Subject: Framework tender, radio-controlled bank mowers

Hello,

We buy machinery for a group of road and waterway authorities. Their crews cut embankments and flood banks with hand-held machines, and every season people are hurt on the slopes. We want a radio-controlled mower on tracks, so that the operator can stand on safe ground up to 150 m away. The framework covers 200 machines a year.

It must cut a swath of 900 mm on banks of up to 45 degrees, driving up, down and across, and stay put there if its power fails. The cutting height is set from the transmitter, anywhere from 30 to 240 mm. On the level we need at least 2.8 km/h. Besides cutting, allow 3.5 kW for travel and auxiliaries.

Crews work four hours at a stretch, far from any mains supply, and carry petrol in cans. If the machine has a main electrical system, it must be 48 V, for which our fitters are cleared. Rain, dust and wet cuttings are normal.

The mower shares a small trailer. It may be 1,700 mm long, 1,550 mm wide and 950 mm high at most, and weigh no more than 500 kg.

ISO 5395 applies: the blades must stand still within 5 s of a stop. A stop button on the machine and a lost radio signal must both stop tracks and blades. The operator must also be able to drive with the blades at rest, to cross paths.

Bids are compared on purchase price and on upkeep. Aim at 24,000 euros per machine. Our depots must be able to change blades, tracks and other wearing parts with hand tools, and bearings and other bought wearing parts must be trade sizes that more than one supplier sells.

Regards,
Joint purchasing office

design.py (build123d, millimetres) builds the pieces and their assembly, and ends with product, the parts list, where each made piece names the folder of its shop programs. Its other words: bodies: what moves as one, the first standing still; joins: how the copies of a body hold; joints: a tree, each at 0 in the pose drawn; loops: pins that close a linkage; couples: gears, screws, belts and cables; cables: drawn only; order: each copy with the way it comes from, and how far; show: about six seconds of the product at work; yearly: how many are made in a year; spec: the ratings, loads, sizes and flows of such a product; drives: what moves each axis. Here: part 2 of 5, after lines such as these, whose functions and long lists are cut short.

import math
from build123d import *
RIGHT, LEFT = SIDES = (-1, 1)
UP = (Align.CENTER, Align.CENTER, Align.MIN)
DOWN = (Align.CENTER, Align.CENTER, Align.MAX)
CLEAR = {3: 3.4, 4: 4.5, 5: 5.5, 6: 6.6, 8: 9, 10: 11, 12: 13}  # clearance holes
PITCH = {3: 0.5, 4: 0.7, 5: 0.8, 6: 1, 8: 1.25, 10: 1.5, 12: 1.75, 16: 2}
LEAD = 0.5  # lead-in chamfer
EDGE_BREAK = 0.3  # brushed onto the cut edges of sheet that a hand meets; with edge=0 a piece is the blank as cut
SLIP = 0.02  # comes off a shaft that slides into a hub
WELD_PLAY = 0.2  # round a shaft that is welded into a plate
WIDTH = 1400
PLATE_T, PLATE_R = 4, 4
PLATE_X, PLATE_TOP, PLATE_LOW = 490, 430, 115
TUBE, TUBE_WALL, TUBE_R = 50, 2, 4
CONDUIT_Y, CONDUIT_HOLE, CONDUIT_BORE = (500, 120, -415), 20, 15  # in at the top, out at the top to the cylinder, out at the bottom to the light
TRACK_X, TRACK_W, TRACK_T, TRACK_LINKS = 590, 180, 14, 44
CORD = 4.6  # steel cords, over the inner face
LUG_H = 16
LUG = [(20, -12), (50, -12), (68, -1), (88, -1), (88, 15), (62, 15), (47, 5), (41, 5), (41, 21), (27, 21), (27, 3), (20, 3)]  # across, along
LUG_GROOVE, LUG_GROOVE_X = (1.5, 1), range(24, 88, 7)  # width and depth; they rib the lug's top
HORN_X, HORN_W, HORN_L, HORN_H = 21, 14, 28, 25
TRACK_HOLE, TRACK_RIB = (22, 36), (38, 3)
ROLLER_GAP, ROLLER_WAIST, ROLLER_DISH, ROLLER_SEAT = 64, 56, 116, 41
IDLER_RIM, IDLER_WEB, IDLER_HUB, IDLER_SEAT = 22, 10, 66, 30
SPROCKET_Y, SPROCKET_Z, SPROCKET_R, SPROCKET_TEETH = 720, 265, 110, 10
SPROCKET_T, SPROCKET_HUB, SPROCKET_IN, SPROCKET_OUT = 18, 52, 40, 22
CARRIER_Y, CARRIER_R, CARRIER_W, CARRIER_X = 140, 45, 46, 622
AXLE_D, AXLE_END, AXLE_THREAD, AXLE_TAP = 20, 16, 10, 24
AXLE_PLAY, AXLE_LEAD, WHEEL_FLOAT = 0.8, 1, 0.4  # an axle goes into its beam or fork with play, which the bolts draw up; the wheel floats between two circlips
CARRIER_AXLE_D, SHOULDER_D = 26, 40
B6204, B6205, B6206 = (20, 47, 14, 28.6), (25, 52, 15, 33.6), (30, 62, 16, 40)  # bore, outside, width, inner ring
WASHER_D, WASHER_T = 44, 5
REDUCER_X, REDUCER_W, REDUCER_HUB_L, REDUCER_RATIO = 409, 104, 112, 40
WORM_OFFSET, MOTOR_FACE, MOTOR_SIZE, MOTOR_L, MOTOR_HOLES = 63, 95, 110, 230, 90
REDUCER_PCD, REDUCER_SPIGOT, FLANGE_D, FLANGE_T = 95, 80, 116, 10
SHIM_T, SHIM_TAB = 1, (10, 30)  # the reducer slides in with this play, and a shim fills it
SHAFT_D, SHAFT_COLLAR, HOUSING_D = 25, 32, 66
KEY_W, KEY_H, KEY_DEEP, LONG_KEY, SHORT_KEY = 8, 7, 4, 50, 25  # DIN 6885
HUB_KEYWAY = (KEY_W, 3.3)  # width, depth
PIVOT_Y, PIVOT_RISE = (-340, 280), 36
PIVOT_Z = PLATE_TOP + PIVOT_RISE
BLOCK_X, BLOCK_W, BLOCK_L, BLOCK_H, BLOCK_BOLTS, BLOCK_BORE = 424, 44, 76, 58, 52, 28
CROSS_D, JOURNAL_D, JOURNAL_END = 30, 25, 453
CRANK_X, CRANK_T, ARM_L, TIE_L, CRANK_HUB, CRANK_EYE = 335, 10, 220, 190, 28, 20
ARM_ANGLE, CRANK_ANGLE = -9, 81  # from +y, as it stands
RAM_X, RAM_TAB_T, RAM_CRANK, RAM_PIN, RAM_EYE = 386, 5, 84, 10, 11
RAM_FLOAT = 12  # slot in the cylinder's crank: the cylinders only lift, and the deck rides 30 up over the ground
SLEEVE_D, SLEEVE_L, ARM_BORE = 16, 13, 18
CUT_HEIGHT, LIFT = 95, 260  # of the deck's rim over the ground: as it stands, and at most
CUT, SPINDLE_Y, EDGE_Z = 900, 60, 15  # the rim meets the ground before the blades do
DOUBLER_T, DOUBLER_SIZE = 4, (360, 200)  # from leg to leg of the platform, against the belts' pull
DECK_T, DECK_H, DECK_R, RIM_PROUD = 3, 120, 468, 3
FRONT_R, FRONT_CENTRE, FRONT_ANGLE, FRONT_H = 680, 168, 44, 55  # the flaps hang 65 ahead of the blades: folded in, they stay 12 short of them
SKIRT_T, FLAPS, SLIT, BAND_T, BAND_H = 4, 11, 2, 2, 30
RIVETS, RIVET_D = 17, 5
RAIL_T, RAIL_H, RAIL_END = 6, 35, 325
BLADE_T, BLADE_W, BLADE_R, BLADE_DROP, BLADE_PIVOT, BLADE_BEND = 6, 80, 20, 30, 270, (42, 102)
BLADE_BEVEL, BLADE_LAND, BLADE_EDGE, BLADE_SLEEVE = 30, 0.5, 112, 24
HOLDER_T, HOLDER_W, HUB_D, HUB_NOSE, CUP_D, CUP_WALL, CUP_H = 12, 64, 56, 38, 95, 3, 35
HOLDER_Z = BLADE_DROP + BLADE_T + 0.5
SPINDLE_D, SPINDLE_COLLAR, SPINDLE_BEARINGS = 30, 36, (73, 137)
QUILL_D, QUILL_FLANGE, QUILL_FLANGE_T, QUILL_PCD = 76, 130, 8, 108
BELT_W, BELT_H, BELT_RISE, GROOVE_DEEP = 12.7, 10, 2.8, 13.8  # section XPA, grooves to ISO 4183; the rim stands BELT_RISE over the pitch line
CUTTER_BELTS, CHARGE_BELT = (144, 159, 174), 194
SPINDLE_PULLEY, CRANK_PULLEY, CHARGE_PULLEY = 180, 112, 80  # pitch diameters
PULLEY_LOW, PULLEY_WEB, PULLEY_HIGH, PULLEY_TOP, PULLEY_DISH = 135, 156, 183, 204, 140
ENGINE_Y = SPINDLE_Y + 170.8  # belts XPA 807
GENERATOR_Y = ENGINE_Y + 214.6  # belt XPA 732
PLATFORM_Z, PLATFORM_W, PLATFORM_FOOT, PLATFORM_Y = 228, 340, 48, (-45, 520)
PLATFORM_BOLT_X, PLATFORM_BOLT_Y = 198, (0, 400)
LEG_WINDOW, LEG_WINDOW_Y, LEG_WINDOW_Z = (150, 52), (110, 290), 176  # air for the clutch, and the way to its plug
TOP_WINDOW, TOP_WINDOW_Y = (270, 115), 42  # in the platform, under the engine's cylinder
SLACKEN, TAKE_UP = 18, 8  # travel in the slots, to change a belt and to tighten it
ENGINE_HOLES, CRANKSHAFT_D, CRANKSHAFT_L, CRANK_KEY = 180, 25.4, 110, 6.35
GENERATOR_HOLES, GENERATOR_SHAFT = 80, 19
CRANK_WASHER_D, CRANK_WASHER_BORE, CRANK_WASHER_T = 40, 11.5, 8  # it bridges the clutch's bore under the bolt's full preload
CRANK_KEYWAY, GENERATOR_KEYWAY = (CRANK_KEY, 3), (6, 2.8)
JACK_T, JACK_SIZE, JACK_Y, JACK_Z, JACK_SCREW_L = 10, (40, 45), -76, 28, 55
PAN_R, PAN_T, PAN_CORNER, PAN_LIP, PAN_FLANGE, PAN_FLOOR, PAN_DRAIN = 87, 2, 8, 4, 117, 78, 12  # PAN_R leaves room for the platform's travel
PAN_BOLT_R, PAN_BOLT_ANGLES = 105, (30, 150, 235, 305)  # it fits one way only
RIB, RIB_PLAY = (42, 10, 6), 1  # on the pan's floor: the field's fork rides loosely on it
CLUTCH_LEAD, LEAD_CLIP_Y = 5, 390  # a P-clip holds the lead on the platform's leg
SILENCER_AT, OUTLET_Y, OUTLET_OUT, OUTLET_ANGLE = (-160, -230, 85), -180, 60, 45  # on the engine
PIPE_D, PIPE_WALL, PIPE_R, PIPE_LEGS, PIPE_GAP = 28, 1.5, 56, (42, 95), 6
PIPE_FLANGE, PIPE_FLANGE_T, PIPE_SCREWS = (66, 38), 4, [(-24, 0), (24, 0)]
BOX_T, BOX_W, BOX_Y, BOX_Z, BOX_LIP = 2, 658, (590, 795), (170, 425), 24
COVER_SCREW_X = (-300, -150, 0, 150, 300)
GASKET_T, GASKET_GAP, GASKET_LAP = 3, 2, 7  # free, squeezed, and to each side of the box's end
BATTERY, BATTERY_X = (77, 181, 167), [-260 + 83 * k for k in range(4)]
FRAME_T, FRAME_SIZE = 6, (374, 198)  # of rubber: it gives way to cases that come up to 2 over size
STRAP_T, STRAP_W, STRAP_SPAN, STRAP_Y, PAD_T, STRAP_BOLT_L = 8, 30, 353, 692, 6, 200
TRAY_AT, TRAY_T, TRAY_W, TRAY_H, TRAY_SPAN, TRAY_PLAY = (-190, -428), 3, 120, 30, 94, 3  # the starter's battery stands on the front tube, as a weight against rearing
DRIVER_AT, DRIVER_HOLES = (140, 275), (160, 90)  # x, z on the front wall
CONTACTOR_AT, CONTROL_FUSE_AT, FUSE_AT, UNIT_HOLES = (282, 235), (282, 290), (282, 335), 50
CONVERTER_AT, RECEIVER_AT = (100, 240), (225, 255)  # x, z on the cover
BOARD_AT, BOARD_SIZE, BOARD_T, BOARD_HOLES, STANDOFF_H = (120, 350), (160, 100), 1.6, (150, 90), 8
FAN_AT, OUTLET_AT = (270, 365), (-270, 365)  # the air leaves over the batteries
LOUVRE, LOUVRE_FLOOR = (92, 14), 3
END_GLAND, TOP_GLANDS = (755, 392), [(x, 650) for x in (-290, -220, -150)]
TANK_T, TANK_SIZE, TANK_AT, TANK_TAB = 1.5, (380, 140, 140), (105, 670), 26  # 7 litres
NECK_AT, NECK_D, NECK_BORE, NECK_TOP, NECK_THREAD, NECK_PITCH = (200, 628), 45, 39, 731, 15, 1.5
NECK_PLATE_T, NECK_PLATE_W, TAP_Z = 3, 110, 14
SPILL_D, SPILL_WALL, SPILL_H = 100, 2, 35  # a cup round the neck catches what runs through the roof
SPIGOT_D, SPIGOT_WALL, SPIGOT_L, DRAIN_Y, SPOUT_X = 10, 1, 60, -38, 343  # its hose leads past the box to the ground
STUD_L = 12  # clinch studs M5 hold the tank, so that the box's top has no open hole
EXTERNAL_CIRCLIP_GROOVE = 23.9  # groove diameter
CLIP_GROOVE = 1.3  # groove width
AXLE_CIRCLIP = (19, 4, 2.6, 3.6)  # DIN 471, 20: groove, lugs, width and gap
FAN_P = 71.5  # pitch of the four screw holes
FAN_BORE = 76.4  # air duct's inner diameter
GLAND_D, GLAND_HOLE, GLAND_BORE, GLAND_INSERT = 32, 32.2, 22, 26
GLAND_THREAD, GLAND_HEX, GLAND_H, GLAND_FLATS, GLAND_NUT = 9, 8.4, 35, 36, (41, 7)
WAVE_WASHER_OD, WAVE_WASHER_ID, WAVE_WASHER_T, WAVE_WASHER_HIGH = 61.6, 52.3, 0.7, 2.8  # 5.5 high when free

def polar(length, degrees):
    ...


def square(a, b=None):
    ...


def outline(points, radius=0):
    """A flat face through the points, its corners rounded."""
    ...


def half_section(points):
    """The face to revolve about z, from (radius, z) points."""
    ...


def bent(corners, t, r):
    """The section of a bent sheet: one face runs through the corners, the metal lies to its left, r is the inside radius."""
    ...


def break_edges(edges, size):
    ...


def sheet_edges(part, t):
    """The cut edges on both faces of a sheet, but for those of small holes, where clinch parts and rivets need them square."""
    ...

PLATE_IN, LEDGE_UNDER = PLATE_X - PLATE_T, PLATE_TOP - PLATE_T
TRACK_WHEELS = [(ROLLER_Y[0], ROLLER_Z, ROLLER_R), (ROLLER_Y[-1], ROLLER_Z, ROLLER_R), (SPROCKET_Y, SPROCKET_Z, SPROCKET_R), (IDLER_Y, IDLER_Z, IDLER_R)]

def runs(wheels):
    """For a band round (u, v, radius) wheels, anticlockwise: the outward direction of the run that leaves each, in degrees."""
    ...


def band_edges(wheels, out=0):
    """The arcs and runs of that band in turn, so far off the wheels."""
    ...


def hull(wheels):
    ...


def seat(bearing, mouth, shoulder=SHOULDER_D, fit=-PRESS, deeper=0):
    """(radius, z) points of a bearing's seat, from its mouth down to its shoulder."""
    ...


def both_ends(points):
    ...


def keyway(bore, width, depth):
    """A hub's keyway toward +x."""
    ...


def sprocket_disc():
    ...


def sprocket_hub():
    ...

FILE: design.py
def make_sprocket():
    bore, nose = SHAFT_D / 2, B6205[3] / 2
    with BuildPart() as sprocket:
        add(sprocket_disc())
        revolve(half_section([(0, -SPROCKET_IN), (nose, -SPROCKET_IN), (nose, 4 - SPROCKET_IN), *sprocket_hub(), (0, SPROCKET_OUT)]))
        revolve(half_section([(0, -SPROCKET_IN), (bore + LEAD, -SPROCKET_IN), (bore, LEAD - SPROCKET_IN), (bore, SPROCKET_OUT), (0, SPROCKET_OUT)]), mode=Mode.SUBTRACT)
        extrude(keyway(SHAFT_D, *HUB_KEYWAY), SPROCKET_IN, both=True, mode=Mode.SUBTRACT)
    return sprocket.part


def tapped_end(thread, end, depth=AXLE_TAP):
    """(radius, z) points of a tapped hole in a shaft's upper end, from its mouth to the drill's point."""
    core = (thread - PITCH[thread]) / 2
    floor = end - depth - 4 * PITCH[thread]
    return [(thread / 2, end), (thread / 2, end - depth), (core, end - depth), (core, floor), (0, floor - core * math.tan(math.radians(20)))]


def journal(d, start, end):
    return [(d / 2, start), (d / 2, end - LEAD), (d / 2 - LEAD, end)]


def axle(seat_at):
    r, groove, clip, end = (AXLE_D - SLIP / 2) / 2, AXLE_CIRCLIP[0] / 2, seat_at + WHEEL_FLOAT / 2, seat_at + AXLE_END - AXLE_PLAY / 2
    half = [(r, clip), (groove, clip), (groove, clip + CLIP_GROOVE), (r, clip + CLIP_GROOVE), (r, end - AXLE_LEAD), (r - AXLE_LEAD, end), *tapped_end(AXLE_THREAD, end)]
    with BuildPart() as part:
        revolve(half_section(both_ends(half)))
    return part.part


def make_roller_axle():
    return axle(ROLLER_SEAT)


def make_idler_axle():
    return axle(IDLER_SEAT)


def ring(outside, bore, length, edge=0):
    with BuildPart() as part:
        Cylinder(outside / 2, length, align=UP)
        Hole(bore / 2)
        if edge:
            chamfer(part.edges().filter_by(GeomType.CIRCLE).group_by(Axis.Z)[-1], edge)
    return part.part


def make_end_washer():
    return ring(WASHER_D, CLEAR[12], WASHER_T)


def make_crank_washer():
    return ring(CRANK_WASHER_D, CRANK_WASHER_BORE, CRANK_WASHER_T)


def make_carrier_roller():
    with BuildPart() as roller:
        add(ring(2 * CARRIER_R, AXLE_D, CARRIER_W))
        chamfer(roller.edges().filter_by(GeomType.CIRCLE).sort_by(SortBy.RADIUS)[-2:], 3)
        with Locations((0, 0, CARRIER_W)):
            Cylinder(WASHER_D / 2 + 3, 6, align=DOWN, mode=Mode.SUBTRACT)
    return roller.part


CARRIER_STEP = CARRIER_X - PLATE_X - 0.3
CARRIER_END = CARRIER_STEP + CARRIER_W - 6 + 0.6


def make_carrier_axle():
    inner = [(r, -z) for r, z in tapped_end(AXLE_THREAD, 0)[::-1]]
    with BuildPart() as part:
        revolve(half_section([*inner, (CARRIER_AXLE_D / 2, 0), (CARRIER_AXLE_D / 2, CARRIER_STEP), *journal(AXLE_D - 0.2, CARRIER_STEP, CARRIER_END), *tapped_end(AXLE_THREAD, CARRIER_END)]))
    return part.part


# Track drive; along the shaft, z is the distance from the mower's middle
HUB_FROM, HUB_TO, REDUCER_FACE = REDUCER_X - REDUCER_HUB_L / 2, REDUCER_X + REDUCER_HUB_L / 2, REDUCER_X + REDUCER_W / 2
SUPPORT_X = TRACK_X - SPROCKET_IN - B6205[2]
DRIVE_KEYS = (REDUCER_X, TRACK_X - 9)


def key_seat(d, at, length):
    """The pocket for a parallel key, toward +x."""
    with BuildPart() as pocket:
        with BuildSketch(Plane(origin=(d / 2 - KEY_DEEP, 0, at), x_dir=(0, 0, 1), z_dir=(1, 0, 0))):
            SlotOverall(length, KEY_W)
        extrude(amount=KEY_H)
    return pocket.part


def make_drive_shaft():
    d, start, end = SHAFT_D - SLIP / 2, HUB_FROM + 1, TRACK_X + SPROCKET_OUT - 1
    inner = [(r, -z) for r, z in (journal(d, -HUB_TO, -start) + tapped_end(10, -start))[::-1]]
    with BuildPart() as shaft:
        revolve(half_section([*inner, (SHAFT_COLLAR / 2, HUB_TO), (SHAFT_COLLAR / 2, SUPPORT_X), *journal(d, SUPPORT_X, end), *tapped_end(10, end)]))
        add([key_seat(SHAFT_D, at, LONG_KEY) for at in DRIVE_KEYS], mode=Mode.SUBTRACT)
    return shaft.part


def make_reducer_spacer():
    with BuildPart() as spacer:
        add(ring(FLANGE_D, REDUCER_SPIGOT, PLATE_IN - REDUCER_FACE, LEAD))
        chamfer(spacer.edges().filter_by(GeomType.CIRCLE).group_by(Axis.Z)[0].sort_by(SortBy.RADIUS)[0], 2 * LEAD)
        with PolarLocations(REDUCER_PCD / 2, 4, 45):
            Hole(CLEAR[8] / 2)
    return spacer.part


def make_reducer_shim():
    with BuildPart() as shim:
        with BuildSketch():
            Circle(FLANGE_D / 2)
            with Locations((FLANGE_D / 2, 0)):
                RectangleRounded(2 * SHIM_TAB[0], SHIM_TAB[1], 4)  # to hold it by
            Circle(WASHER_D / 2 + 3, mode=Mode.SUBTRACT)
            with PolarLocations(REDUCER_PCD / 2, 4, 45):
                Circle(CLEAR[10] / 2, mode=Mode.SUBTRACT)
        extrude(amount=SHIM_T)
    return shim.part


def make_bearing_housing():
    spigot, top, bore = (REDUCER_SPIGOT - 0.05) / 2, SUPPORT_X + B6205[2] - PLATE_X, B6205[1] / 2
    floor = top - B6205[2] - 1
    shape = [(23, -10), (spigot - 1, -10), (spigot, -9), (spigot, 0), (FLANGE_D / 2, 0), (FLANGE_D / 2, FLANGE_T), (HOUSING_D / 2 + 3, FLANGE_T), (HOUSING_D / 2, FLANGE_T + 3),
             (HOUSING_D / 2, top - 1), (HOUSING_D / 2 - 1, top), (bore + LEAD, top), (bore, top - LEAD), (bore, floor), (23, floor)]
    with BuildPart() as housing:
        revolve(half_section(shape))
        with PolarLocations(REDUCER_PCD / 2, 4, 45):
            Hole(CLEAR[8] / 2)
    return housing.part


# Deck lift
JOURNAL_X = BLOCK_X - BLOCK_W / 2 - 1.8
CLIP_X = BLOCK_X + BLOCK_W / 2 + 1.7
BLOCK_TAP = 20


def block_outline():
    top = BLOCK_H - PIVOT_RISE
    return [(-BLOCK_L / 2, -PIVOT_RISE), (BLOCK_L / 2, -PIVOT_RISE), (BLOCK_L / 2, 0), (BLOCK_L / 2 - top, top), (top - BLOCK_L / 2, top), (-BLOCK_L / 2, 0)]


def make_pivot_block():
    with BuildPart() as block:
        extrude(outline(block_outline()), BLOCK_W / 2, both=True)
        Hole(BLOCK_BORE / 2)
        chamfer(block.edges().filter_by(GeomType.CIRCLE), LEAD)
        for k in SIDES:
            tap = Plane((k * BLOCK_BOLTS / 2, -PIVOT_RISE, 0), z_dir=(0, -1, 0)) * half_section([(0, 0), *tapped_end(10, 0, BLOCK_TAP)])
            revolve(tap, Axis((k * BLOCK_BOLTS / 2, 0, 0), (0, 1, 0)), mode=Mode.SUBTRACT)
    return block.part


def pivot_journal():
    """(radius, z) points of a lift shaft's end: shoulder, journal and circlip groove."""
    r, groove = (JOURNAL_D - 0.06) / 2, EXTERNAL_CIRCLIP_GROOVE / 2
    return [(CROSS_D / 2, JOURNAL_X), (r, JOURNAL_X), (r, CLIP_X), (groove, CLIP_X), (groove, CLIP_X + CLIP_GROOVE), *journal(2 * r, CLIP_X + CLIP_GROOVE, JOURNAL_END), (0, JOURNAL_END)]


def make_cross_shaft():
    with BuildPart() as shaft:
        revolve(half_section(both_ends(pivot_journal())))
    return shaft.part


def make_stub_shaft():
    start = CRANK_X - CRANK_T / 2
    with BuildPart() as shaft:
        revolve(half_section([(0, start), (CROSS_D / 2, start), *pivot_journal()]))
    return shaft.part


def make_bell_crank():
    arm, tie = polar(ARM_L, ARM_ANGLE), polar(TIE_L, CRANK_ANGLE)
    with BuildPart() as crank:
        with BuildSketch() as flat:
            add(hull([(0, 0, CRANK_HUB), (arm.X, arm.Y, CRANK_EYE)]))
            add(hull([(0, 0, CRANK_HUB), (tie.X, tie.Y, CRANK_EYE - 2)]))
            fillet([v for v in flat.vertices() if 0 < v.X < TIE_L / 2 and 0 < v.Y < TIE_L / 2], 15)
            Circle((CROSS_D + WELD_PLAY) / 2, mode=Mode.SUBTRACT)
            with Locations(arm):
                Circle(ARM_BORE / 2, mode=Mode.SUBTRACT)
            with Locations(tie):
                Circle(12.2 / 2, mode=Mode.SUBTRACT)
        extrude(amount=CRANK_T)
    return crank.part


def make_cylinder_crank():
    eye = polar(RAM_CRANK, CRANK_ANGLE)
    with BuildPart() as crank:
        with BuildSketch():
            add(hull([(0, 0, CRANK_HUB), (eye.X, eye.Y, RAM_EYE)]))
            Circle((CROSS_D + WELD_PLAY) / 2, mode=Mode.SUBTRACT)
            with Locations(eye + polar(RAM_FLOAT / 2, ARM_ANGLE)):  # the deck's weight keeps the pin at the slot's front end
                SlotCenterToCenter(RAM_FLOAT, 2 * RAM_EYE + 2, rotation=ARM_ANGLE)
                SlotCenterToCenter(RAM_FLOAT, RAM_PIN + 0.2, rotation=ARM_ANGLE, mode=Mode.SUBTRACT)
        extrude(amount=RAM_TAB_T)
    return crank.part


def make_arm_sleeve():
    return ring(SLEEVE_D - 0.05, 10.2, SLEEVE_L, LEAD)


# Deck: z = 0 at the rim's lower edge
RIM_TOP = DECK_H + RIM_PROUD
ARC_Y = SPINDLE_Y + FRONT_CENTRE
RIVET_ANGLES = [FRONT_ANGLE * ((2 * k + 1) / RIVETS - 1) for k in range(RIVETS)]
SLIT_ANGLES = [FRONT_ANGLE * (2 * k / FLAPS - 1) for k in range(1, FLAPS)]
RIVET_Z = RIM_TOP - BAND_H / 2
ARM_PINS = [Vector(y, PIVOT_Z) + polar(ARM_L, ARM_ANGLE) for y in PIVOT_Y]  # y, z
RAIL_X = CRANK_X - CRANK_T / 2 - 1.5  # its outer face
PLATFORM_BOLTS = [(s * PLATFORM_BOLT_X, y) for s in SIDES for y in PLATFORM_BOLT_Y]
TRAVEL, SHIFT = SLACKEN + TAKE_UP, (SLACKEN - TAKE_UP) / 2  # of the platform's slots
PAN_Y, PAN_TOP = ENGINE_Y - SHIFT, DECK_H - DECK_T - DOUBLER_T
PAN_BOLTS = [polar(PAN_BOLT_R, angle) for angle in PAN_BOLT_ANGLES]
OUTLET_WAY = Vector(0, 0, -1).rotate(Axis.Y, OUTLET_ANGLE)
OUTLET = Plane(Vector(SILENCER_AT[0], OUTLET_Y, SILENCER_AT[2]) + OUTLET_WAY * OUTLET_OUT, x_dir=(0, 1, 0), z_dir=OUTLET_WAY)  # the silencer's flange
PIPE_X = OUTLET.origin.X + OUTLET_WAY.X * (PIPE_FLANGE_T + PIPE_LEGS[0] + PIPE_R * math.tan(math.radians(OUTLET_ANGLE / 2)))


def spindle_holes():
    with BuildSketch() as holes:
        Circle(QUILL_D / 2 + 0.25)
        with PolarLocations(QUILL_PCD / 2, 4, 45):
            Circle(CLEAR[8] / 2)
    return holes.sketch


def pan_holes():
    with BuildSketch() as holes:
        Circle(PAN_R)
        with Locations(*PAN_BOLTS):
            Circle(CLEAR[8] / 2)
    return holes.sketch


def make_deck_doubler(edge=EDGE_BREAK):
    with BuildPart() as doubler:
        with BuildSketch():
            RectangleRounded(*DOUBLER_SIZE, 30)
            with Locations((0, PAN_Y - SPINDLE_Y)):
                Circle(PAN_FLANGE)  # it rings the clutch's hole, and seats the pan
                add(pan_holes(), mode=Mode.SUBTRACT)
            add(spindle_holes(), mode=Mode.SUBTRACT)
        extrude(amount=DOUBLER_T)
        break_edges(sheet_edges(doubler, DOUBLER_T), edge)
    return doubler.part


def make_deck_top(edge=EDGE_BREAK):
    with BuildPart() as top:
        with BuildSketch():
            with Locations((0, SPINDLE_Y)):
                Circle(DECK_R)
                Rectangle(2 * DECK_R, FRONT_R, align=(Align.CENTER, Align.MAX))
            with Locations((0, ARC_Y)):
                Circle(FRONT_R, mode=Mode.INTERSECT)
            with Locations((0, SPINDLE_Y)):
                add(spindle_holes(), mode=Mode.SUBTRACT)
            with Locations((0, PAN_Y)):
                add(pan_holes(), mode=Mode.SUBTRACT)
            with Locations(*PLATFORM_BOLTS):
                Circle(CLEAR[10] / 2, mode=Mode.SUBTRACT)
            with Locations((PIPE_X, ENGINE_Y + OUTLET_Y - SHIFT)):
                SlotCenterToCenter(TRAVEL, PIPE_D + 2 * PIPE_GAP, rotation=90, mode=Mode.SUBTRACT)
        extrude(amount=DECK_T)
        break_edges(sheet_edges(top, DECK_T), edge)
    return top.part


def make_clutch_pan():
    """z = 0 on its floor. It keeps the clutch from the cuttings, and comes off to change a belt."""
    wall, top = PAN_R + PAN_T, PAN_TOP - PAN_FLOOR
    corners = [(PAN_DRAIN / 2, 0), (PAN_R, 0), (PAN_R, top), (PAN_FLANGE, top), (PAN_FLANGE, top - PAN_T), (wall, top - PAN_T), (wall, -PAN_T), (PAN_DRAIN / 2, -PAN_T)]
    with BuildPart() as pan:
        with BuildSketch(Plane.XZ) as section:
            add(outline(corners))
            for k, radius in ((1, PAN_CORNER), (2, PAN_LIP + PAN_T), (5, PAN_LIP), (6, PAN_CORNER + PAN_T)):
                fillet(section.vertices().sort_by_distance(corners[k])[0], radius)
        revolve()
        with Locations(*PAN_BOLTS):
            Hole(CLEAR[10] / 2)  # M8, with room for what the welding strays
        break_edges(sheet_edges(pan, PAN_T), EDGE_BREAK)
    return pan.part


def make_pan_rib():
    with BuildPart() as rib:
        with BuildSketch() as flat:
            Rectangle(*RIB[:2], align=(Align.CENTER, Align.MIN))
            fillet(flat.vertices().group_by(Axis.Y)[-1], 3)
        extrude(amount=RIB[2])
    return rib.part


def make_deck_rim(edge=EDGE_BREAK):
    leg = math.sqrt(FRONT_R**2 - (DECK_R + DECK_T) ** 2) - FRONT_CENTRE
    with BuildPart() as rim:
        with BuildSketch():
            for r, mode in ((DECK_R + DECK_T, Mode.ADD), (DECK_R, Mode.SUBTRACT)):
                with Locations((0, -DECK_R)):
                    SlotCenterToCenter(2 * DECK_R, 2 * r, rotation=90, mode=mode)
            with Locations((0, -leg)):
                Rectangle(CUT * 2, CUT * 2, align=(Align.CENTER, Align.MAX), mode=Mode.SUBTRACT)
        extrude(amount=RIM_TOP)
        break_edges(sheet_edges(rim, DECK_T), edge)
    return rim.part


def radial(angle, radius, z):
    """A place on the deck's front arc, about the arc's centre, with its z outward."""
    way = polar(1, angle - 90)
    return Plane(origin=way * radius + Vector(0, 0, z), x_dir=(0, 0, 1), z_dir=way).location


def front_strip(radius, t, low, high, edge=0, slits=()):
    with BuildPart() as strip:
        section = half_section([(radius, low), (radius + t, low), (radius + t, high), (radius, high)])
        revolve(section.rotate(Axis.Z, -90 - FRONT_ANGLE), revolution_arc=2 * FRONT_ANGLE)
        with Locations(*[radial(a, radius, RIVET_Z) for a in RIVET_ANGLES]):
            Cylinder(RIVET_D / 2 + 0.1, 4 * t, mode=Mode.SUBTRACT)
        for angle in slits:
            with Locations(radial(angle, radius, RIM_TOP - BAND_H)):
                Box(RIM_TOP, SLIT, 4 * t, align=(Align.MAX, Align.CENTER, Align.CENTER), mode=Mode.SUBTRACT)
        break_edges(sheet_edges(strip, t), edge)
    return strip.part


def make_deck_front(edge=EDGE_BREAK):
    return front_strip(FRONT_R, DECK_T, RIM_TOP - FRONT_H, RIM_TOP, edge)


def make_skirt():
    return front_strip(FRONT_R + DECK_T, SKIRT_T, 0, RIM_TOP, slits=SLIT_ANGLES)


def make_skirt_band(edge=EDGE_BREAK):
    return front_strip(FRONT_R + DECK_T + SKIRT_T, BAND_T, RIM_TOP - BAND_H, RIM_TOP, edge)

def make_deck_rail(edge=EDGE_BREAK):
    (front, rear), rise = [pin.X for pin in ARM_PINS], ARM_PINS[0].Y - CUT_HEIGHT - DECK_H
    shape = [(front - 100, 0), (RAIL_END, 0), (rear + 26, rise - 4), (rear - 6, rise + 28), (RAIL_END - 130, RAIL_H), (front + 75, RAIL_H), (front + 18, rise + 20), (front - 18, rise + 20), (front - 100, 16)]
    with BuildPart() as rail:
        with BuildSketch() as flat:
            add(outline(shape))
            fillet([v for v in flat.vertices() if v.Y > 0], 12)
            with Locations((front, rise), (rear, rise)):
                Circle(10.2 / 2, mode=Mode.SUBTRACT)
        extrude(amount=RAIL_T)
        break_edges(sheet_edges(rail, RAIL_T), edge)
    return rail.part


def make_jack_lug():
    with BuildPart() as lug:
        with BuildSketch() as flat:
            Rectangle(*JACK_SIZE, align=(Align.CENTER, Align.MIN))
            fillet(flat.vertices().group_by(Axis.Y)[-1], 10)
            with Locations((0, JACK_Z)):
                Circle(10 / 2, mode=Mode.SUBTRACT)  # M10
        extrude(amount=JACK_T)
    return lug.part


def make_engine_platform(edge=EDGE_BREAK):
    x, foot, top = PLATFORM_W / 2, DECK_H + PLATE_T, PLATFORM_Z
    with BuildPart() as platform:
        section = bent([(x + PLATFORM_FOOT, foot), (x, foot), (x, top), (-x, top), (-x, foot), (-x - PLATFORM_FOOT, foot)], PLATE_T, PLATE_R)
        extrude(Plane.XZ.offset(-PLATFORM_Y[0]) * section, PLATFORM_Y[1] - PLATFORM_Y[0], dir=(0, 1, 0))
        with BuildSketch():
            with Locations(*[(x, y + SHIFT) for x, y in PLATFORM_BOLTS]):
                SlotCenterToCenter(TRAVEL, CLEAR[10], rotation=90)
            with Locations((0, ENGINE_Y)):
                Circle(70)
                with Locations(*square(ENGINE_HOLES)):
                    Circle(CLEAR[10] / 2)
            with Locations((0, TOP_WINDOW_Y)):
                RectangleRounded(*TOP_WINDOW, 20)
            with Locations((0, GENERATOR_Y - SHIFT)):
                SlotCenterToCenter(TRAVEL, 40, rotation=90)
                with Locations(*square(GENERATOR_HOLES)):
                    SlotCenterToCenter(TRAVEL, CLEAR[8], rotation=90)
        extrude(amount=top, mode=Mode.SUBTRACT)
        with BuildSketch(Plane.YZ):
            with Locations(*[(y, LEG_WINDOW_Z) for y in LEG_WINDOW_Y]):
                RectangleRounded(*LEG_WINDOW, 15)
        extrude(amount=PLATFORM_W, both=True, mode=Mode.SUBTRACT)
        with BuildSketch(Plane.YZ):
            with Locations((LEAD_CLIP_Y, LEG_WINDOW_Z + P_CLIP_HX)):
                Circle(CLEAR[5] / 2)
        extrude(amount=-PLATFORM_W, mode=Mode.SUBTRACT)
        heel = PLATFORM_BOLT_Y[1] + SLACKEN + 25  # behind it the legs rise over the deck's rim
        extrude(Plane.YZ * outline([(heel, 0), (heel, foot + 14), (PLATFORM_Y[1], top - 40), (PLATFORM_Y[1], 0)]), PLATFORM_W, both=True, mode=Mode.SUBTRACT)
        break_edges(sheet_edges(platform, PLATE_T), edge)
    return platform.part


def make_pipe_flange():
    with BuildPart() as flange:
        with BuildSketch():
            SlotOverall(*PIPE_FLANGE)
            Circle(PIPE_D / 2 - PIPE_WALL, mode=Mode.SUBTRACT)
            with Locations(*PIPE_SCREWS):
                Circle(CLEAR[6] / 2, mode=Mode.SUBTRACT)
        extrude(amount=PIPE_FLANGE_T)
    return flange.part


def make_tail_pipe():
    with BuildPart() as pipe:
        with BuildLine(Plane.YZ) as path:
            Line((0, 0), (0, PIPE_LEGS[0]))
            bend = CenterArc((PIPE_R, PIPE_LEGS[0]), PIPE_R, 180, -OUTLET_ANGLE)
            Line(bend @ 1, bend @ 1 + (bend % 1) * PIPE_LEGS[1])
        with BuildSketch():
            Circle(PIPE_D / 2)
            Circle(PIPE_D / 2 - PIPE_WALL, mode=Mode.SUBTRACT)
        sweep(path=path.wire())
    return pipe.part


# Cutter: the upper bearing locates the spindle; the lower one slides in its seat, under a wave washer
SPINDLE_KEYS = (55, 169)
UPPER_RACE = SPINDLE_BEARINGS[1] + B6206[2]


def make_spindle_housing():
    r, low, high, flange = QUILL_D / 2, SPINDLE_BEARINGS[0], UPPER_RACE, DECK_H + QUILL_FLANGE_T
    outside = [(r - 1, low), (r, low + 1), (r, DECK_H), (QUILL_FLANGE / 2, DECK_H), (QUILL_FLANGE / 2, flange), (r + 3, flange), (r, flange + 3), (r, high - 1), (r - 1, high)]
    lower = [(x, -z) for x, z in seat(B6206, -low, 55, SLIP, WAVE_WASHER_HIGH)[::-1]]
    with BuildPart() as housing:
        revolve(half_section(outside + seat(B6206, high, 55) + lower))
        with PolarLocations(QUILL_PCD / 2, 4, 45):
            Hole(8 / 2, depth=high)  # M8
    return housing.part


def make_spindle():
    d, low, high, collar = SPINDLE_D - SLIP / 2, HOLDER_Z + 1, PULLEY_HIGH - 1, SPINDLE_BEARINGS[0] + B6206[2]
    lower = [(r, -z) for r, z in (journal(d, -collar, -low) + tapped_end(12, -low, 28))[::-1]]
    with BuildPart() as spindle:
        revolve(half_section([*lower, (SPINDLE_COLLAR / 2, collar), (SPINDLE_COLLAR / 2, SPINDLE_BEARINGS[1]), *journal(d, SPINDLE_BEARINGS[1], high), *tapped_end(12, high, 28)]))
        add([key_seat(SPINDLE_D, at, SHORT_KEY) for at in SPINDLE_KEYS], mode=Mode.SUBTRACT)
    return spindle.part


def make_pulley_spacer():
    return ring(HUB_NOSE, SPINDLE_D + 0.2, PULLEY_WEB - UPPER_RACE)


def vee(pitch_d, z):
    """(radius, z) points of a groove SPA, ISO 4183: 34 degrees to a diameter of 118, then 38."""
    r, width = pitch_d / 2 + BELT_RISE, BELT_W / 2
    floor = width - GROOVE_DEEP * math.tan(math.radians(17 if pitch_d <= 118 else 19))
    return [(r, z - width), (r - GROOVE_DEEP, z - floor), (r - GROOVE_DEEP, z + floor), (r, z + width)]


def grooved_rim(pitch_d, low, high, grooves):
    r = pitch_d / 2 + BELT_RISE
    return [(r - 0.5, low), (r, low + 0.5), *[p for z in grooves for p in vee(pitch_d, z)], (r, high - 0.5), (r - 0.5, high)]


def pulley(pitch_d, low, high, grooves, bore, key, underside):
    with BuildPart() as part:
        revolve(half_section([*grooved_rim(pitch_d, low, high, grooves), (bore / 2 + LEAD, high), (bore / 2, high - LEAD), *underside]))
        extrude(keyway(bore, *key), high, mode=Mode.SUBTRACT)
    return part.part


CHARGE_LOW = 2 * CHARGE_BELT - PULLEY_TOP


def make_spindle_pulley():
    dish = [(SPINDLE_D / 2, PULLEY_WEB), (PULLEY_DISH / 2 - 10, PULLEY_WEB), (PULLEY_DISH / 2, PULLEY_LOW)]
    return pulley(SPINDLE_PULLEY, PULLEY_LOW, PULLEY_HIGH, CUTTER_BELTS, SPINDLE_D, HUB_KEYWAY, dish)


def make_crank_pulley():
    """It sits above the clutch, so that the generator runs while the blades stand."""
    return pulley(CRANK_PULLEY, CHARGE_LOW, PULLEY_TOP, [CHARGE_BELT], CRANKSHAFT_D, CRANK_KEYWAY, [(CRANKSHAFT_D / 2, CHARGE_LOW)])


def make_generator_pulley():
    return pulley(CHARGE_PULLEY, CHARGE_LOW, PULLEY_TOP, [CHARGE_BELT], GENERATOR_SHAFT, GENERATOR_KEYWAY, [(GENERATOR_SHAFT / 2, CHARGE_LOW)])


def make_blade_holder(edge=EDGE_BREAK):
    with BuildPart() as holder:
        with BuildSketch():
            add(hull([(BLADE_PIVOT, 0, HOLDER_W / 2), (0, 0, CUP_D / 2 + 8)]))
            mirror(about=Plane.YZ)
            Circle((HUB_D + WELD_PLAY) / 2, mode=Mode.SUBTRACT)
            with Locations((-BLADE_PIVOT, 0), (BLADE_PIVOT, 0)):
                Circle(16 / 2, mode=Mode.SUBTRACT)  # M16
        extrude(amount=HOLDER_T)
        break_edges(sheet_edges(holder, HOLDER_T), edge)
    return holder.part


def make_holder_hub():
    bore, top = SPINDLE_D / 2, SPINDLE_BEARINGS[0]
    with BuildPart() as hub:
        revolve(half_section([(bore, HOLDER_Z), (HUB_D / 2, HOLDER_Z), (HUB_D / 2, top - 4), (HUB_NOSE / 2, top - 4), (HUB_NOSE / 2, top), (bore + LEAD, top), (bore, top - LEAD)]))
        extrude(keyway(SPINDLE_D, *HUB_KEYWAY), top, mode=Mode.SUBTRACT)
    return hub.part


def make_wrap_cup():
    return ring(CUP_D, CUP_D - 2 * CUP_WALL, CUP_H)


BLADE_TIP = round(math.sqrt((CUT / 2) ** 2 - (BLADE_W / 2) ** 2)) - BLADE_PIVOT


def blade_blank():
    with BuildPart() as blade:
        section = bent([(-BLADE_W / 2, BLADE_DROP), (BLADE_BEND[0], BLADE_DROP), (BLADE_BEND[1], EDGE_Z), (BLADE_TIP, EDGE_Z)], BLADE_T, BLADE_R)
        extrude(Plane.XZ * section, BLADE_W / 2, both=True)
        chamfer(blade.edges().filter_by(Axis.Z).group_by(Axis.X)[0], 20)
        Hole(BLADE_SLEEVE / 2 + 0.15, depth=2 * BLADE_DROP)
    return blade.part


def make_blade():
    run = BLADE_T / math.tan(math.radians(BLADE_BEVEL))
    with BuildPart() as blade:
        add(blade_blank())
        bevel = outline([(-BLADE_W / 2, BLADE_LAND), (run - BLADE_W / 2, BLADE_LAND + BLADE_T), (-BLADE_W / 2, BLADE_LAND + BLADE_T)])
        extrude(Pos(BLADE_EDGE, 0, EDGE_Z) * (Plane.YZ * bevel), BLADE_TIP, mode=Mode.SUBTRACT)
    return blade.part


def make_blade_sleeve():
    return ring(BLADE_SLEEVE, 16.2, BLADE_T + 1, LEAD)


# Control box
BOX_IN = (BOX_Z[0] + BOX_T, BOX_Z[1] - BOX_T)
COVER_SIZE = (BOX_W + 2 * (BOX_T + GASKET_LAP), BOX_Z[1] - BOX_Z[0] + 2 * BOX_LIP)
STRAP_X = sum(BATTERY_X) / len(BATTERY_X)
STRAP_BOLT_X = [STRAP_X + k * STRAP_SPAN / 2 for k in SIDES]
COVER_SCREWS = [(x, z) for x in COVER_SCREW_X for z in (BOX_Z[0] - BOX_LIP + 9, BOX_Z[1] + BOX_LIP - 9)]
TANK_STUDS = [(TANK_AT[0] + x, TANK_AT[1] + y) for x, y in square(TANK_SIZE[0] + TANK_TAB + 4, TANK_SIZE[1] - 40)]
WALL_SCREWS = [(DRIVER_AT[0] + x, DRIVER_AT[1] + z) for x, z in square(*DRIVER_HOLES)] + [(x + k * UNIT_HOLES / 2, z) for x, z in (CONTACTOR_AT, CONTROL_FUSE_AT, FUSE_AT) for k in SIDES]
CONVERTER_SCREWS = [(CONVERTER_AT[0] + k * UNIT_HOLES / 2, CONVERTER_AT[1]) for k in SIDES]
BOARD_SCREWS = [(i * BOARD_HOLES[0] / 2, j * BOARD_HOLES[1] / 2) for i in (-1, 0, 1) for j in SIDES]
BOARD_POSTS = [(BOARD_AT[0] + x, BOARD_AT[1] + z) for x, z in BOARD_SCREWS]


def make_control_box(edge=EDGE_BREAK):
    (front, rear), (low, high) = BOX_Y, BOX_Z
    with BuildPart() as box:
        section = bent([(rear - BOX_T, high + BOX_LIP), (rear - BOX_T, high), (front, high), (front, low), (rear - BOX_T, low), (rear - BOX_T, low - BOX_LIP)], BOX_T, BOX_T)
        extrude(Plane.YZ * section, BOX_W / 2, both=True)
        with BuildSketch(Plane.XZ):
            with Locations(*COVER_SCREWS):
                Circle(6.4 / 2)  # clinch nuts M5
            with Locations(*WALL_SCREWS):
                Circle(CLEAR[5] / 2)
        extrude(amount=-rear, mode=Mode.SUBTRACT)
        with BuildSketch(Plane.XY.offset(high)):
            with Locations(*TOP_GLANDS):
                Circle(GLAND_HOLE / 2)
            with Locations(*TANK_STUDS):
                Circle(5 / 2)  # clinch studs M5
        extrude(amount=-BOX_T, mode=Mode.SUBTRACT)
        with BuildSketch(Plane.XY.offset(low)):
            with Locations(*[(x, STRAP_Y) for x in STRAP_BOLT_X]):
                Circle(CLEAR[8] / 2)
        extrude(amount=BOX_T, mode=Mode.SUBTRACT)
        break_edges(sheet_edges(box, BOX_T), edge)
    return box.part


def make_box_end():
    with BuildPart() as end:
        with BuildSketch():
            with Locations((sum(BOX_Y) / 2, sum(BOX_Z) / 2)):
                RectangleRounded(BOX_Y[1] - BOX_Y[0], BOX_Z[1] - BOX_Z[0], 2 * BOX_T)
            with Locations(END_GLAND):
                Circle(GLAND_HOLE / 2, mode=Mode.SUBTRACT)
            with Locations((SPROCKET_Y, SPROCKET_Z)):
                Circle(WASHER_D / 2 + 3, mode=Mode.SUBTRACT)  # the way to the drive shaft's inner bolt
                with PolarLocations(REDUCER_PCD / 2, 4, 45):
                    Circle(CLEAR[10] / 2, mode=Mode.SUBTRACT)  # M8, with room for what the welding strays
        extrude(amount=BOX_T)
    return end.part


def make_box_cover(edge=EDGE_BREAK):
    with BuildPart() as cover:
        with BuildSketch():
            with Locations((0, sum(BOX_Z) / 2)):
                RectangleRounded(*COVER_SIZE, 6)
            with Locations(*COVER_SCREWS, *CONVERTER_SCREWS):
                Circle(CLEAR[5] / 2, mode=Mode.SUBTRACT)
            with Locations(*BOARD_POSTS):
                Circle(4.2 / 2, mode=Mode.SUBTRACT)  # standoffs M3
            with Locations(FAN_AT, OUTLET_AT):
                with Locations(*square(FAN_P)):
                    Circle(CLEAR[4] / 2, mode=Mode.SUBTRACT)
                for z in range(-32, 33, 8):
                    with Locations((0, z)):
                        SlotOverall(round(2 * math.sqrt((FAN_BORE / 2) ** 2 - z**2)), 5, mode=Mode.SUBTRACT)
        extrude(amount=BOX_T)
        break_edges(sheet_edges(cover, BOX_T), edge)
    return cover.part


def make_cover_gasket():
    with BuildPart() as gasket:
        with BuildSketch():
            with Locations((0, sum(BOX_Z) / 2)):
                RectangleRounded(*COVER_SIZE, 6)
                RectangleRounded(BOX_W - 2 * GASKET_LAP, BOX_IN[1] - BOX_IN[0], 6, mode=Mode.SUBTRACT)
            with Locations(*COVER_SCREWS):
                Circle(CLEAR[5] / 2, mode=Mode.SUBTRACT)
        extrude(amount=GASKET_T)
    return gasket.part


def strap(span, width, t, hole):
    with BuildPart() as part:
        with BuildSketch():
            RectangleRounded(span + 22, width, 5)
            with GridLocations(span, 1, 2, 1):
                Circle(hole / 2, mode=Mode.SUBTRACT)
        extrude(amount=t)
    return part.part


def make_battery_strap():
    return strap(STRAP_SPAN, STRAP_W, STRAP_T, 8)  # M8


def make_battery_pad():
    return strap(STRAP_SPAN, STRAP_W + 6, PAD_T, CLEAR[8])


def make_tray_strap():
    return strap(TRAY_SPAN, STRAP_W, STRAP_T, 8)  # M8


def make_tray_pad():
    return strap(TRAY_SPAN, STRAP_W + 6, PAD_T, CLEAR[8])


def make_battery_frame():
    with BuildPart() as frame:
        with BuildSketch():
            RectangleRounded(*FRAME_SIZE, 4)
            with Locations(*[(x - STRAP_X, 0) for x in BATTERY_X]):
                RectangleRounded(*BATTERY[:2], 4, mode=Mode.SUBTRACT)
            with GridLocations(STRAP_SPAN, 1, 2, 1):
                Circle(CLEAR[8] / 2, mode=Mode.SUBTRACT)
        extrude(amount=FRAME_T)
    return frame.part


def make_battery_tray():
    half = (BATTERY[1] + TRAY_PLAY) / 2 + 2 * TRAY_T
    with BuildPart() as tray:
        extrude(Plane.YZ * bent([(-half, TRAY_H), (-half, 0), (half, 0), (half, TRAY_H)], TRAY_T, TRAY_T), TRAY_W / 2, both=True)
        with GridLocations(TRAY_SPAN, 1, 2, 1):
            Hole(CLEAR[8] / 2)
    return tray.part


def make_relay_board():
    with BuildPart() as board:
        with BuildSketch():
            Rectangle(*BOARD_SIZE)
            with Locations(*BOARD_SCREWS):
                Circle(3.2 / 2, mode=Mode.SUBTRACT)
        extrude(amount=BOARD_T)
    return board.part


# Fuel tank
TANK_Z = BOX_Z[1] + BOX_T
TANK_TOP = TANK_Z + TANK_SIZE[2]
NECK_L = NECK_TOP - TANK_TOP - NECK_PLATE_T


def make_tank_base():
    with BuildPart() as base:
        with BuildSketch():
            RectangleRounded(TANK_SIZE[0] + 2 * TANK_TAB, TANK_SIZE[1] + 10, 6)
            with Locations(*[(x - TANK_AT[0], y - TANK_AT[1]) for x, y in TANK_STUDS]):
                Circle(CLEAR[6] / 2, mode=Mode.SUBTRACT)  # M5, with room for what the welding strays
        extrude(amount=BOX_T)
    return base.part


def make_tank_shell():
    length, half, high = TANK_SIZE[0], TANK_SIZE[1] / 2, TANK_SIZE[2]
    with BuildPart() as shell:
        extrude(Plane.YZ * bent([(half, 0), (half, high), (-half, high), (-half, 0)], TANK_T, TANK_T), length / 2, both=True)
        with Locations((NECK_AT[0] - TANK_AT[0], NECK_AT[1] - TANK_AT[1], high)):
            Cylinder(NECK_BORE / 2, 2 * TANK_T, align=DOWN, mode=Mode.SUBTRACT)
        with Locations(Location((0, -half, TAP_Z), (90, 0, 0))):
            Cylinder(CLEAR[10] / 2, 4 * TANK_T, mode=Mode.SUBTRACT)
    return shell.part


def make_tank_end():
    with BuildPart() as end:
        with BuildSketch() as flat:
            Rectangle(*TANK_SIZE[1:], align=(Align.CENTER, Align.MIN))
            fillet(flat.vertices().group_by(Axis.Y)[-1], 2 * TANK_T)
        extrude(amount=TANK_T)
    return end.part


def make_neck_plate():
    rear = TANK_AT[1] + TANK_SIZE[1] / 2 - 3 - NECK_AT[1]
    with BuildPart() as plate:
        with BuildSketch():
            add(outline([(-NECK_PLATE_W / 2, -NECK_PLATE_W / 2), (NECK_PLATE_W / 2, -NECK_PLATE_W / 2), (NECK_PLATE_W / 2, rear), (-NECK_PLATE_W / 2, rear)], 10))
            Circle(NECK_BORE / 2, mode=Mode.SUBTRACT)
            with Locations((0, DRAIN_Y)):
                Circle(SPIGOT_D / 2 - SPIGOT_WALL, mode=Mode.SUBTRACT)
        extrude(amount=NECK_PLATE_T)
    return plate.part


def make_spill_cup():
    return ring(SPILL_D, SPILL_D - 2 * SPILL_WALL, SPILL_H)


def make_drain_spigot():
    return ring(SPIGOT_D, SPIGOT_D - 2 * SPIGOT_WALL, SPIGOT_L)


def make_filler_neck():
    return ring(NECK_D, NECK_BORE, NECK_L, LEAD)  # M45 x 1.5 at the top


# Bought parts
HEXAGON = {4: (7, 2.8, 3.2), 5: (8, 3.5, 4.7), 6: (10, 4, 5.2), 8: (13, 5.3, 6.8), 10: (16, 6.4, 8.4), 12: (18, 7.5, 10.8), 16: (24, 10, 14.8)}  # across flats, head, nut
FLANGE_HEAD = {5: (8, 5.4, 11.8, 1), 6: (10, 6.6, 14.2, 1.1), 8: (13, 8.1, 18, 1.2), 10: (15, 9.2, 22.3, 1.5), 12: (16, 11.5, 26.6, 1.8), 16: (21, 14.4, 35, 2.4)}  # DIN 6921
ROUND_HEAD = {"cap": (1.625, 1), "button": (1.9, 0.55), "pan": (1.87, 0.8)}  # diameter and height, in thread diameters


def hexagon(flats, height):
    with BuildPart() as part:
        with BuildSketch():
            RegularPolygon(flats / 2, 6, major_radius=False)
        extrude(amount=height)
    return part.part


def make_hex_bolt(d, length, size=None):
    with BuildPart() as bolt:
        add(hexagon(*HEXAGON[size or d][:2]))
        Cylinder(d / 2, length, align=DOWN)
    return bolt.part


def make_flange_bolt(d, length):
    flats, head, flange, edge = FLANGE_HEAD[d]
    with BuildPart() as bolt:
        add(hexagon(flats, head))
        revolve(half_section([(0, -length), (d / 2, -length), (d / 2, 0), (flange / 2, 0), (flange / 2, edge), (flats / 2 - 0.5, 2 * edge), (0, 2 * edge)]))
    return bolt.part


def make_screw(d, length, kind):
    head, high = (d * f for f in ROUND_HEAD[kind])
    crown = [(head / 2, high)] if kind == "cap" else [(head / 2, 0.3 * high), (0.4 * head, 0.7 * high), (0.25 * head, high)]
    with BuildPart() as screw:
        revolve(half_section([(0, -length), (d / 2, -length), (d / 2, 0), (head / 2, 0), *crown, (0, high)]))
        with Locations((0, 0, 0.4 * high)):
            add(hexagon(0.75 * d if kind == "cap" else 0.6 * d, high), mode=Mode.SUBTRACT)
    return screw.part


def make_sunk_screw(d, length):
    with BuildPart() as screw:
        revolve(half_section([(0, -length), (d / 2, -length), (d / 2, -0.62 * d), (1.12 * d, 0), (0, 0)]))
        with Locations((0, 0, -0.4 * d)):
            add(hexagon(2 * d / 3, d), mode=Mode.SUBTRACT)
    return screw.part


def make_shoulder_screw():
    with BuildPart() as screw:
        revolve(half_section([(0, -43), (4, -43), (4, -30), (RAM_PIN / 2, -30), (RAM_PIN / 2, 0), (8, 0), (8, 7), (0, 7)]))
        with Locations((0, 0, 3)):
            add(hexagon(5, 4), mode=Mode.SUBTRACT)
    return screw.part


def make_nut(d, locking=False, size=None):
    flats, high = size or HEXAGON[d][::2]
    with BuildPart() as nut:
        add(hexagon(flats, high))
        if locking:
            Cylinder(flats / 2 - 0.5, high + max(0.3 * d, 1.8), align=UP)
        Hole(d / 2)
    return nut.part


def make_flange_nut(d):
    flats, _, flange, edge = FLANGE_HEAD[d]
    with BuildPart() as nut:
        add(hexagon(flats, d))
        Cylinder(flange / 2, edge, align=UP)
        Hole(d / 2)
    return nut.part


def make_clinch_stud():
    with BuildPart() as stud:
        Cylinder(5 / 2, STUD_L, align=UP)
        chamfer(stud.edges().group_by(Axis.Z)[-1], 0.6)
    return stud.part


def make_wave_washer():
    wave = (WAVE_WASHER_HIGH - WAVE_WASHER_T) / 2
    rim = lambda d: Edge.make_spline([polar(d / 2, a) + Vector(0, 0, wave + polar(wave, 3 * a).X) for a in range(0, 360, 10)], periodic=True)
    with BuildPart() as washer:
        extrude(Face.make_surface_from_curves(rim(WAVE_WASHER_ID), rim(WAVE_WASHER_OD)), WAVE_WASHER_T, dir=(0, 0, 1))
    return washer.part


def make_clinch_nut():
    with BuildPart() as nut:
        revolve(half_section([(2.5, -0.9), (3.2, -0.9), (3.2, 0), (4.35, 0), (4.35, 2), (2.5, 2)]))
    return nut.part


RIVET_GRIP = DECK_T + SKIRT_T + BAND_T


def make_rivet():
    r, grip = RIVET_D / 2, RIVET_GRIP / 2
    with BuildPart() as rivet:
        with Locations((0, 0, -grip)):
            add(Solid.revolve(half_section(both_ends([(r, grip), (1.75 * r, grip), (1.5 * r, grip + 0.6 * r), (0.9 * r, grip + r), (0, grip + 1.2 * r)])), 360, Axis.Z))
    return rivet.part


def make_bearing(size):
    """Its inner and its outer ring, the latter with balls and seals."""
    bore, outside, width, race = size
    section = lambda inner, outer: half_section([(inner + 0.6, 0), (outer - 0.6, 0), (outer, 0.6), (outer, width - 0.6), (outer - 0.6, width), (inner + 0.6, width), (inner, width - 0.6), (inner, 0.6)])
    return [Solid.revolve(section(a / 2, b / 2), 360, Axis.Z) for a, b in ((bore, race), (race + 0.2, outside))]


def make_bush(bore, outside, length, flange, t):
    with BuildPart() as bush:
        revolve(half_section([(bore / 2, t), (flange / 2, t), (flange / 2, 0), (outside / 2, 0), (outside / 2, t - length), (bore / 2, t - length)]))
    return bush.part


def make_grommet():
    hole, bore = CONDUIT_HOLE / 2, CONDUIT_BORE / 2
    with BuildPart() as grommet:
        revolve(half_section([(bore, 2), (hole + 3, 2), (hole + 3.5, 0), (hole, 0), (hole, -TUBE_WALL), (hole + 0.8, -TUBE_WALL), (hole - 1, -TUBE_WALL - 3), (bore, -TUBE_WALL - 3)]))
    return grommet.part


def make_gland():
    """Its body and dome nut, on a panel at z = 0."""
    dome = 0.48 * GLAND_FLATS
    with BuildPart() as gland:
        add(hexagon(GLAND_FLATS, GLAND_HEX))
        with Locations((0, 0, GLAND_HEX + 1)):
            add(hexagon(GLAND_FLATS, 13))
        revolve(half_section([(0, -GLAND_THREAD), (GLAND_D / 2, -GLAND_THREAD), (GLAND_D / 2, GLAND_HEX + 1), (dome, GLAND_HEX + 1), (dome, GLAND_H - 8), (dome - 2, GLAND_H - 3), (dome - 5, GLAND_H), (0, GLAND_H)]))
        Hole(GLAND_BORE / 2)
        with Locations((0, 0, GLAND_HEX)):
            Cylinder(GLAND_INSERT / 2, GLAND_H - GLAND_HEX - 6, align=UP, mode=Mode.SUBTRACT)
    return gland.part


def make_gland_insert(ways):
    with BuildPart() as insert:
        with BuildSketch(Plane.XY.offset(GLAND_HEX)):
            Circle(GLAND_INSERT / 2)
            for x, y, d in ways.values():
                with Locations((x, y)):
                    Circle(d / 2, mode=Mode.SUBTRACT)
        extrude(amount=GLAND_H - GLAND_HEX - 6)
    return insert.part


def make_louvre():
    side, high = LOUVRE
    with BuildPart() as louvre:
        with BuildSketch():
            RectangleRounded(side, side, 6)
            with Locations(*square(FAN_P)):
                Circle(CLEAR[4] / 2, mode=Mode.SUBTRACT)
        extrude(amount=high)
        Cylinder(FAN_BORE / 2, 5, align=UP, mode=Mode.SUBTRACT)
        with Locations(*[(x, y, LOUVRE_FLOOR) for x, y in square(FAN_P)]):
            Cylinder(4.5, high, align=UP, mode=Mode.SUBTRACT)
        for y in range(-26, 23, 12):
            extrude(Plane.YZ * outline([(y, 4), (y + 8, 4), (y - 2, high), (y - 10, high)]), 29, both=True, mode=Mode.SUBTRACT)  # the slots fall outward
    return louvre.part


def make_key(length):
    return key_seat(2 * KEY_DEEP, 0, length)


def make_track():
    edges = band_edges(TRACK_WHEELS, CORD)
    pitch = sum(e.length for e in edges) / TRACK_LINKS
    first = sum(e.length for e in edges[:4]) - math.radians(runs(TRACK_WHEELS)[1]) * (SPROCKET_R + CORD)  # the hole straight behind the sprocket

    def link(number):
        """The place of a link on the cords: x across, z outward."""
        run = (first + number * pitch) % (pitch * TRACK_LINKS)
        for edge in edges:
            if run <= edge.length:
                at, way = edge @ (run / edge.length), edge % (run / edge.length)
                return Plane(origin=(0, at.X, at.Y), x_dir=(1, 0, 0), z_dir=(0, way.Y, -way.X)).location
            run -= edge.length

    with BuildPart() as lug:
        extrude(Plane.XY.offset(2) * outline(LUG), TRACK_T - CORD + LUG_H - 2, taper=5)
        with Locations(*[(x, 0, TRACK_T - CORD + LUG_H) for x in LUG_GROOVE_X]):
            Box(LUG_GROOVE[0], TRACK_W, LUG_GROOVE[1], align=DOWN, mode=Mode.SUBTRACT)
    with BuildPart() as horn:
        with BuildSketch(Plane.XY.offset(2 - CORD)):
            Rectangle(HORN_W, HORN_L)
        with BuildSketch(Plane.XY.offset(-CORD - HORN_H)):
            Rectangle(HORN_W - 6, HORN_L - 18)
        loft()
    with BuildPart() as track:
        with BuildSketch(Plane.YZ):
            add(Face(Wire(band_edges(TRACK_WHEELS, TRACK_T)), [Wire(band_edges(TRACK_WHEELS))]))
        extrude(amount=TRACK_W / 2, both=True)
        with BuildSketch(Plane.YZ):
            add(Face(Wire(band_edges(TRACK_WHEELS, TRACK_T + TRACK_RIB[1])), [Wire(band_edges(TRACK_WHEELS, CORD))]))
        extrude(amount=TRACK_RIB[0] / 2, both=True)  # over the core bars
        with Locations(*[link(k) for k in range(TRACK_LINKS)]):
            Box(*TRACK_HOLE, 2.6 * TRACK_T, mode=Mode.SUBTRACT)
        bars = [link(k + 0.5) for k in range(TRACK_LINKS)]
        add([bar * Rot(0, 0, turn) * lug.part for bar in bars for turn in (0, 180)] + [bar * Pos(s * HORN_X, 0, 0) * horn.part for bar in bars for s in SIDES])
        Box(2 * TRACK_W, 2 * WIDTH, LUG_H, align=DOWN, mode=Mode.SUBTRACT)  # the lugs lie flat on the ground
    return track.part


def make_belt(d1, d2, distance):
    """A V-belt round two pulleys of these pitch diameters, the second so far along y."""
    r1, low = d1 / 2 + BELT_RISE, BELT_W / 2 - BELT_H * math.tan(math.radians(19))
    wheels = [(0, 0, r1), (0, distance, d2 / 2 + BELT_RISE)]
    path = Wire(band_edges(wheels))
    way = polar(1, runs(wheels)[-1])
    with BuildPart() as part:
        section = Plane(origin=way * r1, x_dir=way, z_dir=(way.Y, -way.X, 0)) * outline([(0, -BELT_W / 2), (0, BELT_W / 2), (-BELT_H, low), (-BELT_H, -low)])
        sweep(section, path)
    return part.part


def keyed(d, length, key, rise, key_from, key_length):
    """A shaft's end from z = 0 down, with its key toward +x."""
    with BuildPart() as shaft:
        Cylinder(d / 2, length, align=DOWN)
        with Locations((0, 0, -key_from)):
            Box(d / 2 + rise, key, key_length, align=(Align.MIN, Align.CENTER, Align.MAX))
    return shaft.part


# The reducer stands as it is fitted: output along x at the origin, worm upright in front of it
def make_reducer_case():
    with BuildPart() as case:
        with BuildSketch(Plane.YZ):
            with Locations((-15, 0)):
                RectangleRounded(174, 144, 14)
        extrude(amount=38, both=True)
        with Locations((0, -15, 0)):
            with GridLocations(18, 1, 4, 1):
                for z in SIDES:
                    with Locations((0, 30, z * 72)):
                        Box(10, 80, 14, mode=Mode.SUBTRACT)  # cooling ribs
        Cylinder(55, REDUCER_W, rotation=(0, 90, 0))
        Cylinder((REDUCER_SPIGOT - 0.04) / 2, REDUCER_W + 6, rotation=(0, 90, 0))
        with Locations((0, -WORM_OFFSET, 0)):
            Cylinder(36, MOTOR_FACE, align=UP)
        with BuildSketch(Plane.XY.offset(MOTOR_FACE)):
            with Locations((0, -WORM_OFFSET)):
                RectangleRounded(MOTOR_SIZE, MOTOR_SIZE, 8)
                with Locations(*square(MOTOR_HOLES)):
                    Circle(8 / 2, mode=Mode.SUBTRACT)
        extrude(amount=-12)
        with Locations((0, -WORM_OFFSET, MOTOR_FACE)):
            Cylinder(30, 4, align=DOWN, mode=Mode.SUBTRACT)
            Cylinder(15.05, 155, align=DOWN, mode=Mode.SUBTRACT)
        with Locations((0, -WORM_OFFSET, MOTOR_FACE - 35)):
            Cylinder(26.05, 15.2, mode=Mode.SUBTRACT)
        Cylinder(20.05, 2 * REDUCER_W, rotation=(0, 90, 0), mode=Mode.SUBTRACT)
        Cylinder(48.5, 30, rotation=(0, 90, 0), mode=Mode.SUBTRACT)
        with BuildSketch(Plane.YZ.offset(-REDUCER_W / 2), Plane.YZ.offset(REDUCER_W / 2 - 18)):
            with PolarLocations(REDUCER_PCD / 2, 4, 45):
                Circle(8 / 2)
        extrude(amount=18, mode=Mode.SUBTRACT)
    return case.part

def make_reducer_wheel():
    with BuildPart() as wheel:
        Cylinder(20, REDUCER_HUB_L)
        Cylinder(47.5, 29.8)
        Hole(SHAFT_D / 2)
        chamfer(wheel.edges().filter_by(GeomType.CIRCLE).group_by(SortBy.RADIUS)[0], LEAD)
        extrude(keyway(SHAFT_D, *HUB_KEYWAY), REDUCER_HUB_L, both=True, mode=Mode.SUBTRACT)
    return wheel.part


def make_reducer_worm():
    with BuildPart() as worm:
        with Locations((0, 0, -5)):
            Cylinder(15, 149.9, align=DOWN)
        with Locations((0, 0, -35)):
            Cylinder(26, 15)  # its thrust bearing
        add(keyed(19, 42, 6, 2.8, 0, 42), mode=Mode.SUBTRACT)
    return worm.part


MOTOR_SOCKETS = {"phases": (-18, 78, 140, 24), "encoder": (22, 72, 180, 18), "brake": (3, 70, 155, 14)}  # x, y, mouth, diameter


def make_motor_stator():
    with BuildPart() as motor:
        with BuildSketch():
            RectangleRounded(MOTOR_SIZE, MOTOR_SIZE, 8)
            with Locations(*square(MOTOR_HOLES)):
                Circle(CLEAR[8] / 2, mode=Mode.SUBTRACT)
        extrude(amount=12)
        with BuildSketch(Plane.XY.offset(12)) as frame:
            Rectangle(MOTOR_SIZE, MOTOR_SIZE)
            chamfer(frame.vertices(), 32)
            with PolarLocations(MOTOR_SIZE / 2, 4):
                with GridLocations(1, 9, 1, 5):
                    Rectangle(6, 4, mode=Mode.SUBTRACT)
        extrude(amount=MOTOR_L - 42)
        with BuildSketch(Plane.XY.offset(MOTOR_L - 30)) as cap:
            Rectangle(MOTOR_SIZE, MOTOR_SIZE)
            chamfer(cap.vertices(), 32)
        extrude(amount=30)  # the encoder's cap; the brake lies under it
        for x, y, z, d in MOTOR_SOCKETS.values():
            with Locations((x, y, z)):
                Cylinder(d / 2, 30, align=UP)
            with Locations((x, y, z + 30)):
                Box(d - 4, y - MOTOR_SIZE / 2 + 4, d - 4, align=(Align.CENTER, Align.MAX, Align.MAX))
        Cylinder(29.98, 3, align=DOWN)
        with Locations((0, 0, 20)):
            Cylinder(32.5, 125, align=UP, mode=Mode.SUBTRACT)
        Cylinder(10.05, 60, mode=Mode.SUBTRACT)
    return motor.part


def make_motor_rotor():
    with BuildPart() as rotor:
        add(keyed(19, 40, 6, 2.5, 8, 30))
        Cylinder(10, 21, align=UP)
        with Locations((0, 0, 20.1)):
            Cylinder(32, 124.8, align=UP)
    return rotor.part


# The engine: crankshaft upright at the origin, mounting face on z = 0, cylinder toward -y
SHAFT_SHOULDER = PULLEY_TOP - PLATFORM_Z


def make_engine_block():
    with BuildPart() as block:
        with BuildSketch():
            RectangleRounded(250, 250, 45)
        extrude(amount=50)
        Cylinder(118, 175, align=UP)
        with Locations((0, -190, 110)):
            Box(110, 170, 105)
            with Locations(*[(0, y, 0) for y in range(-70, 66, 15)]):
                Box(150, 5, 128)  # fins
        with BuildSketch(Plane.XZ.offset(275)):
            with Locations((0, 110)):
                RectangleRounded(125, 110, 22)
        extrude(amount=45, taper=10)  # valve cover
        with Locations((-135, 40, 40)):
            Cylinder(33, 135, align=UP)  # starter
        with Locations(Location((140, 0, 75), (0, 90, 0))):
            Cylinder(35, 80)  # oil filter
        with Locations((105, -235, 110)):
            Box(70, 50, 55)  # carburettor
        with Locations((100, 100, 50)):
            Cylinder(13, 110, align=UP)  # oil filler
        with Locations(*square(ENGINE_HOLES)):
            Cylinder(10 / 2, 25, align=UP, mode=Mode.SUBTRACT)
        Cylinder(17.55, 170, align=UP, mode=Mode.SUBTRACT)
        with Locations((0, 0, 60)):
            Cylinder(70.5, 80, align=UP, mode=Mode.SUBTRACT)
    return block.part
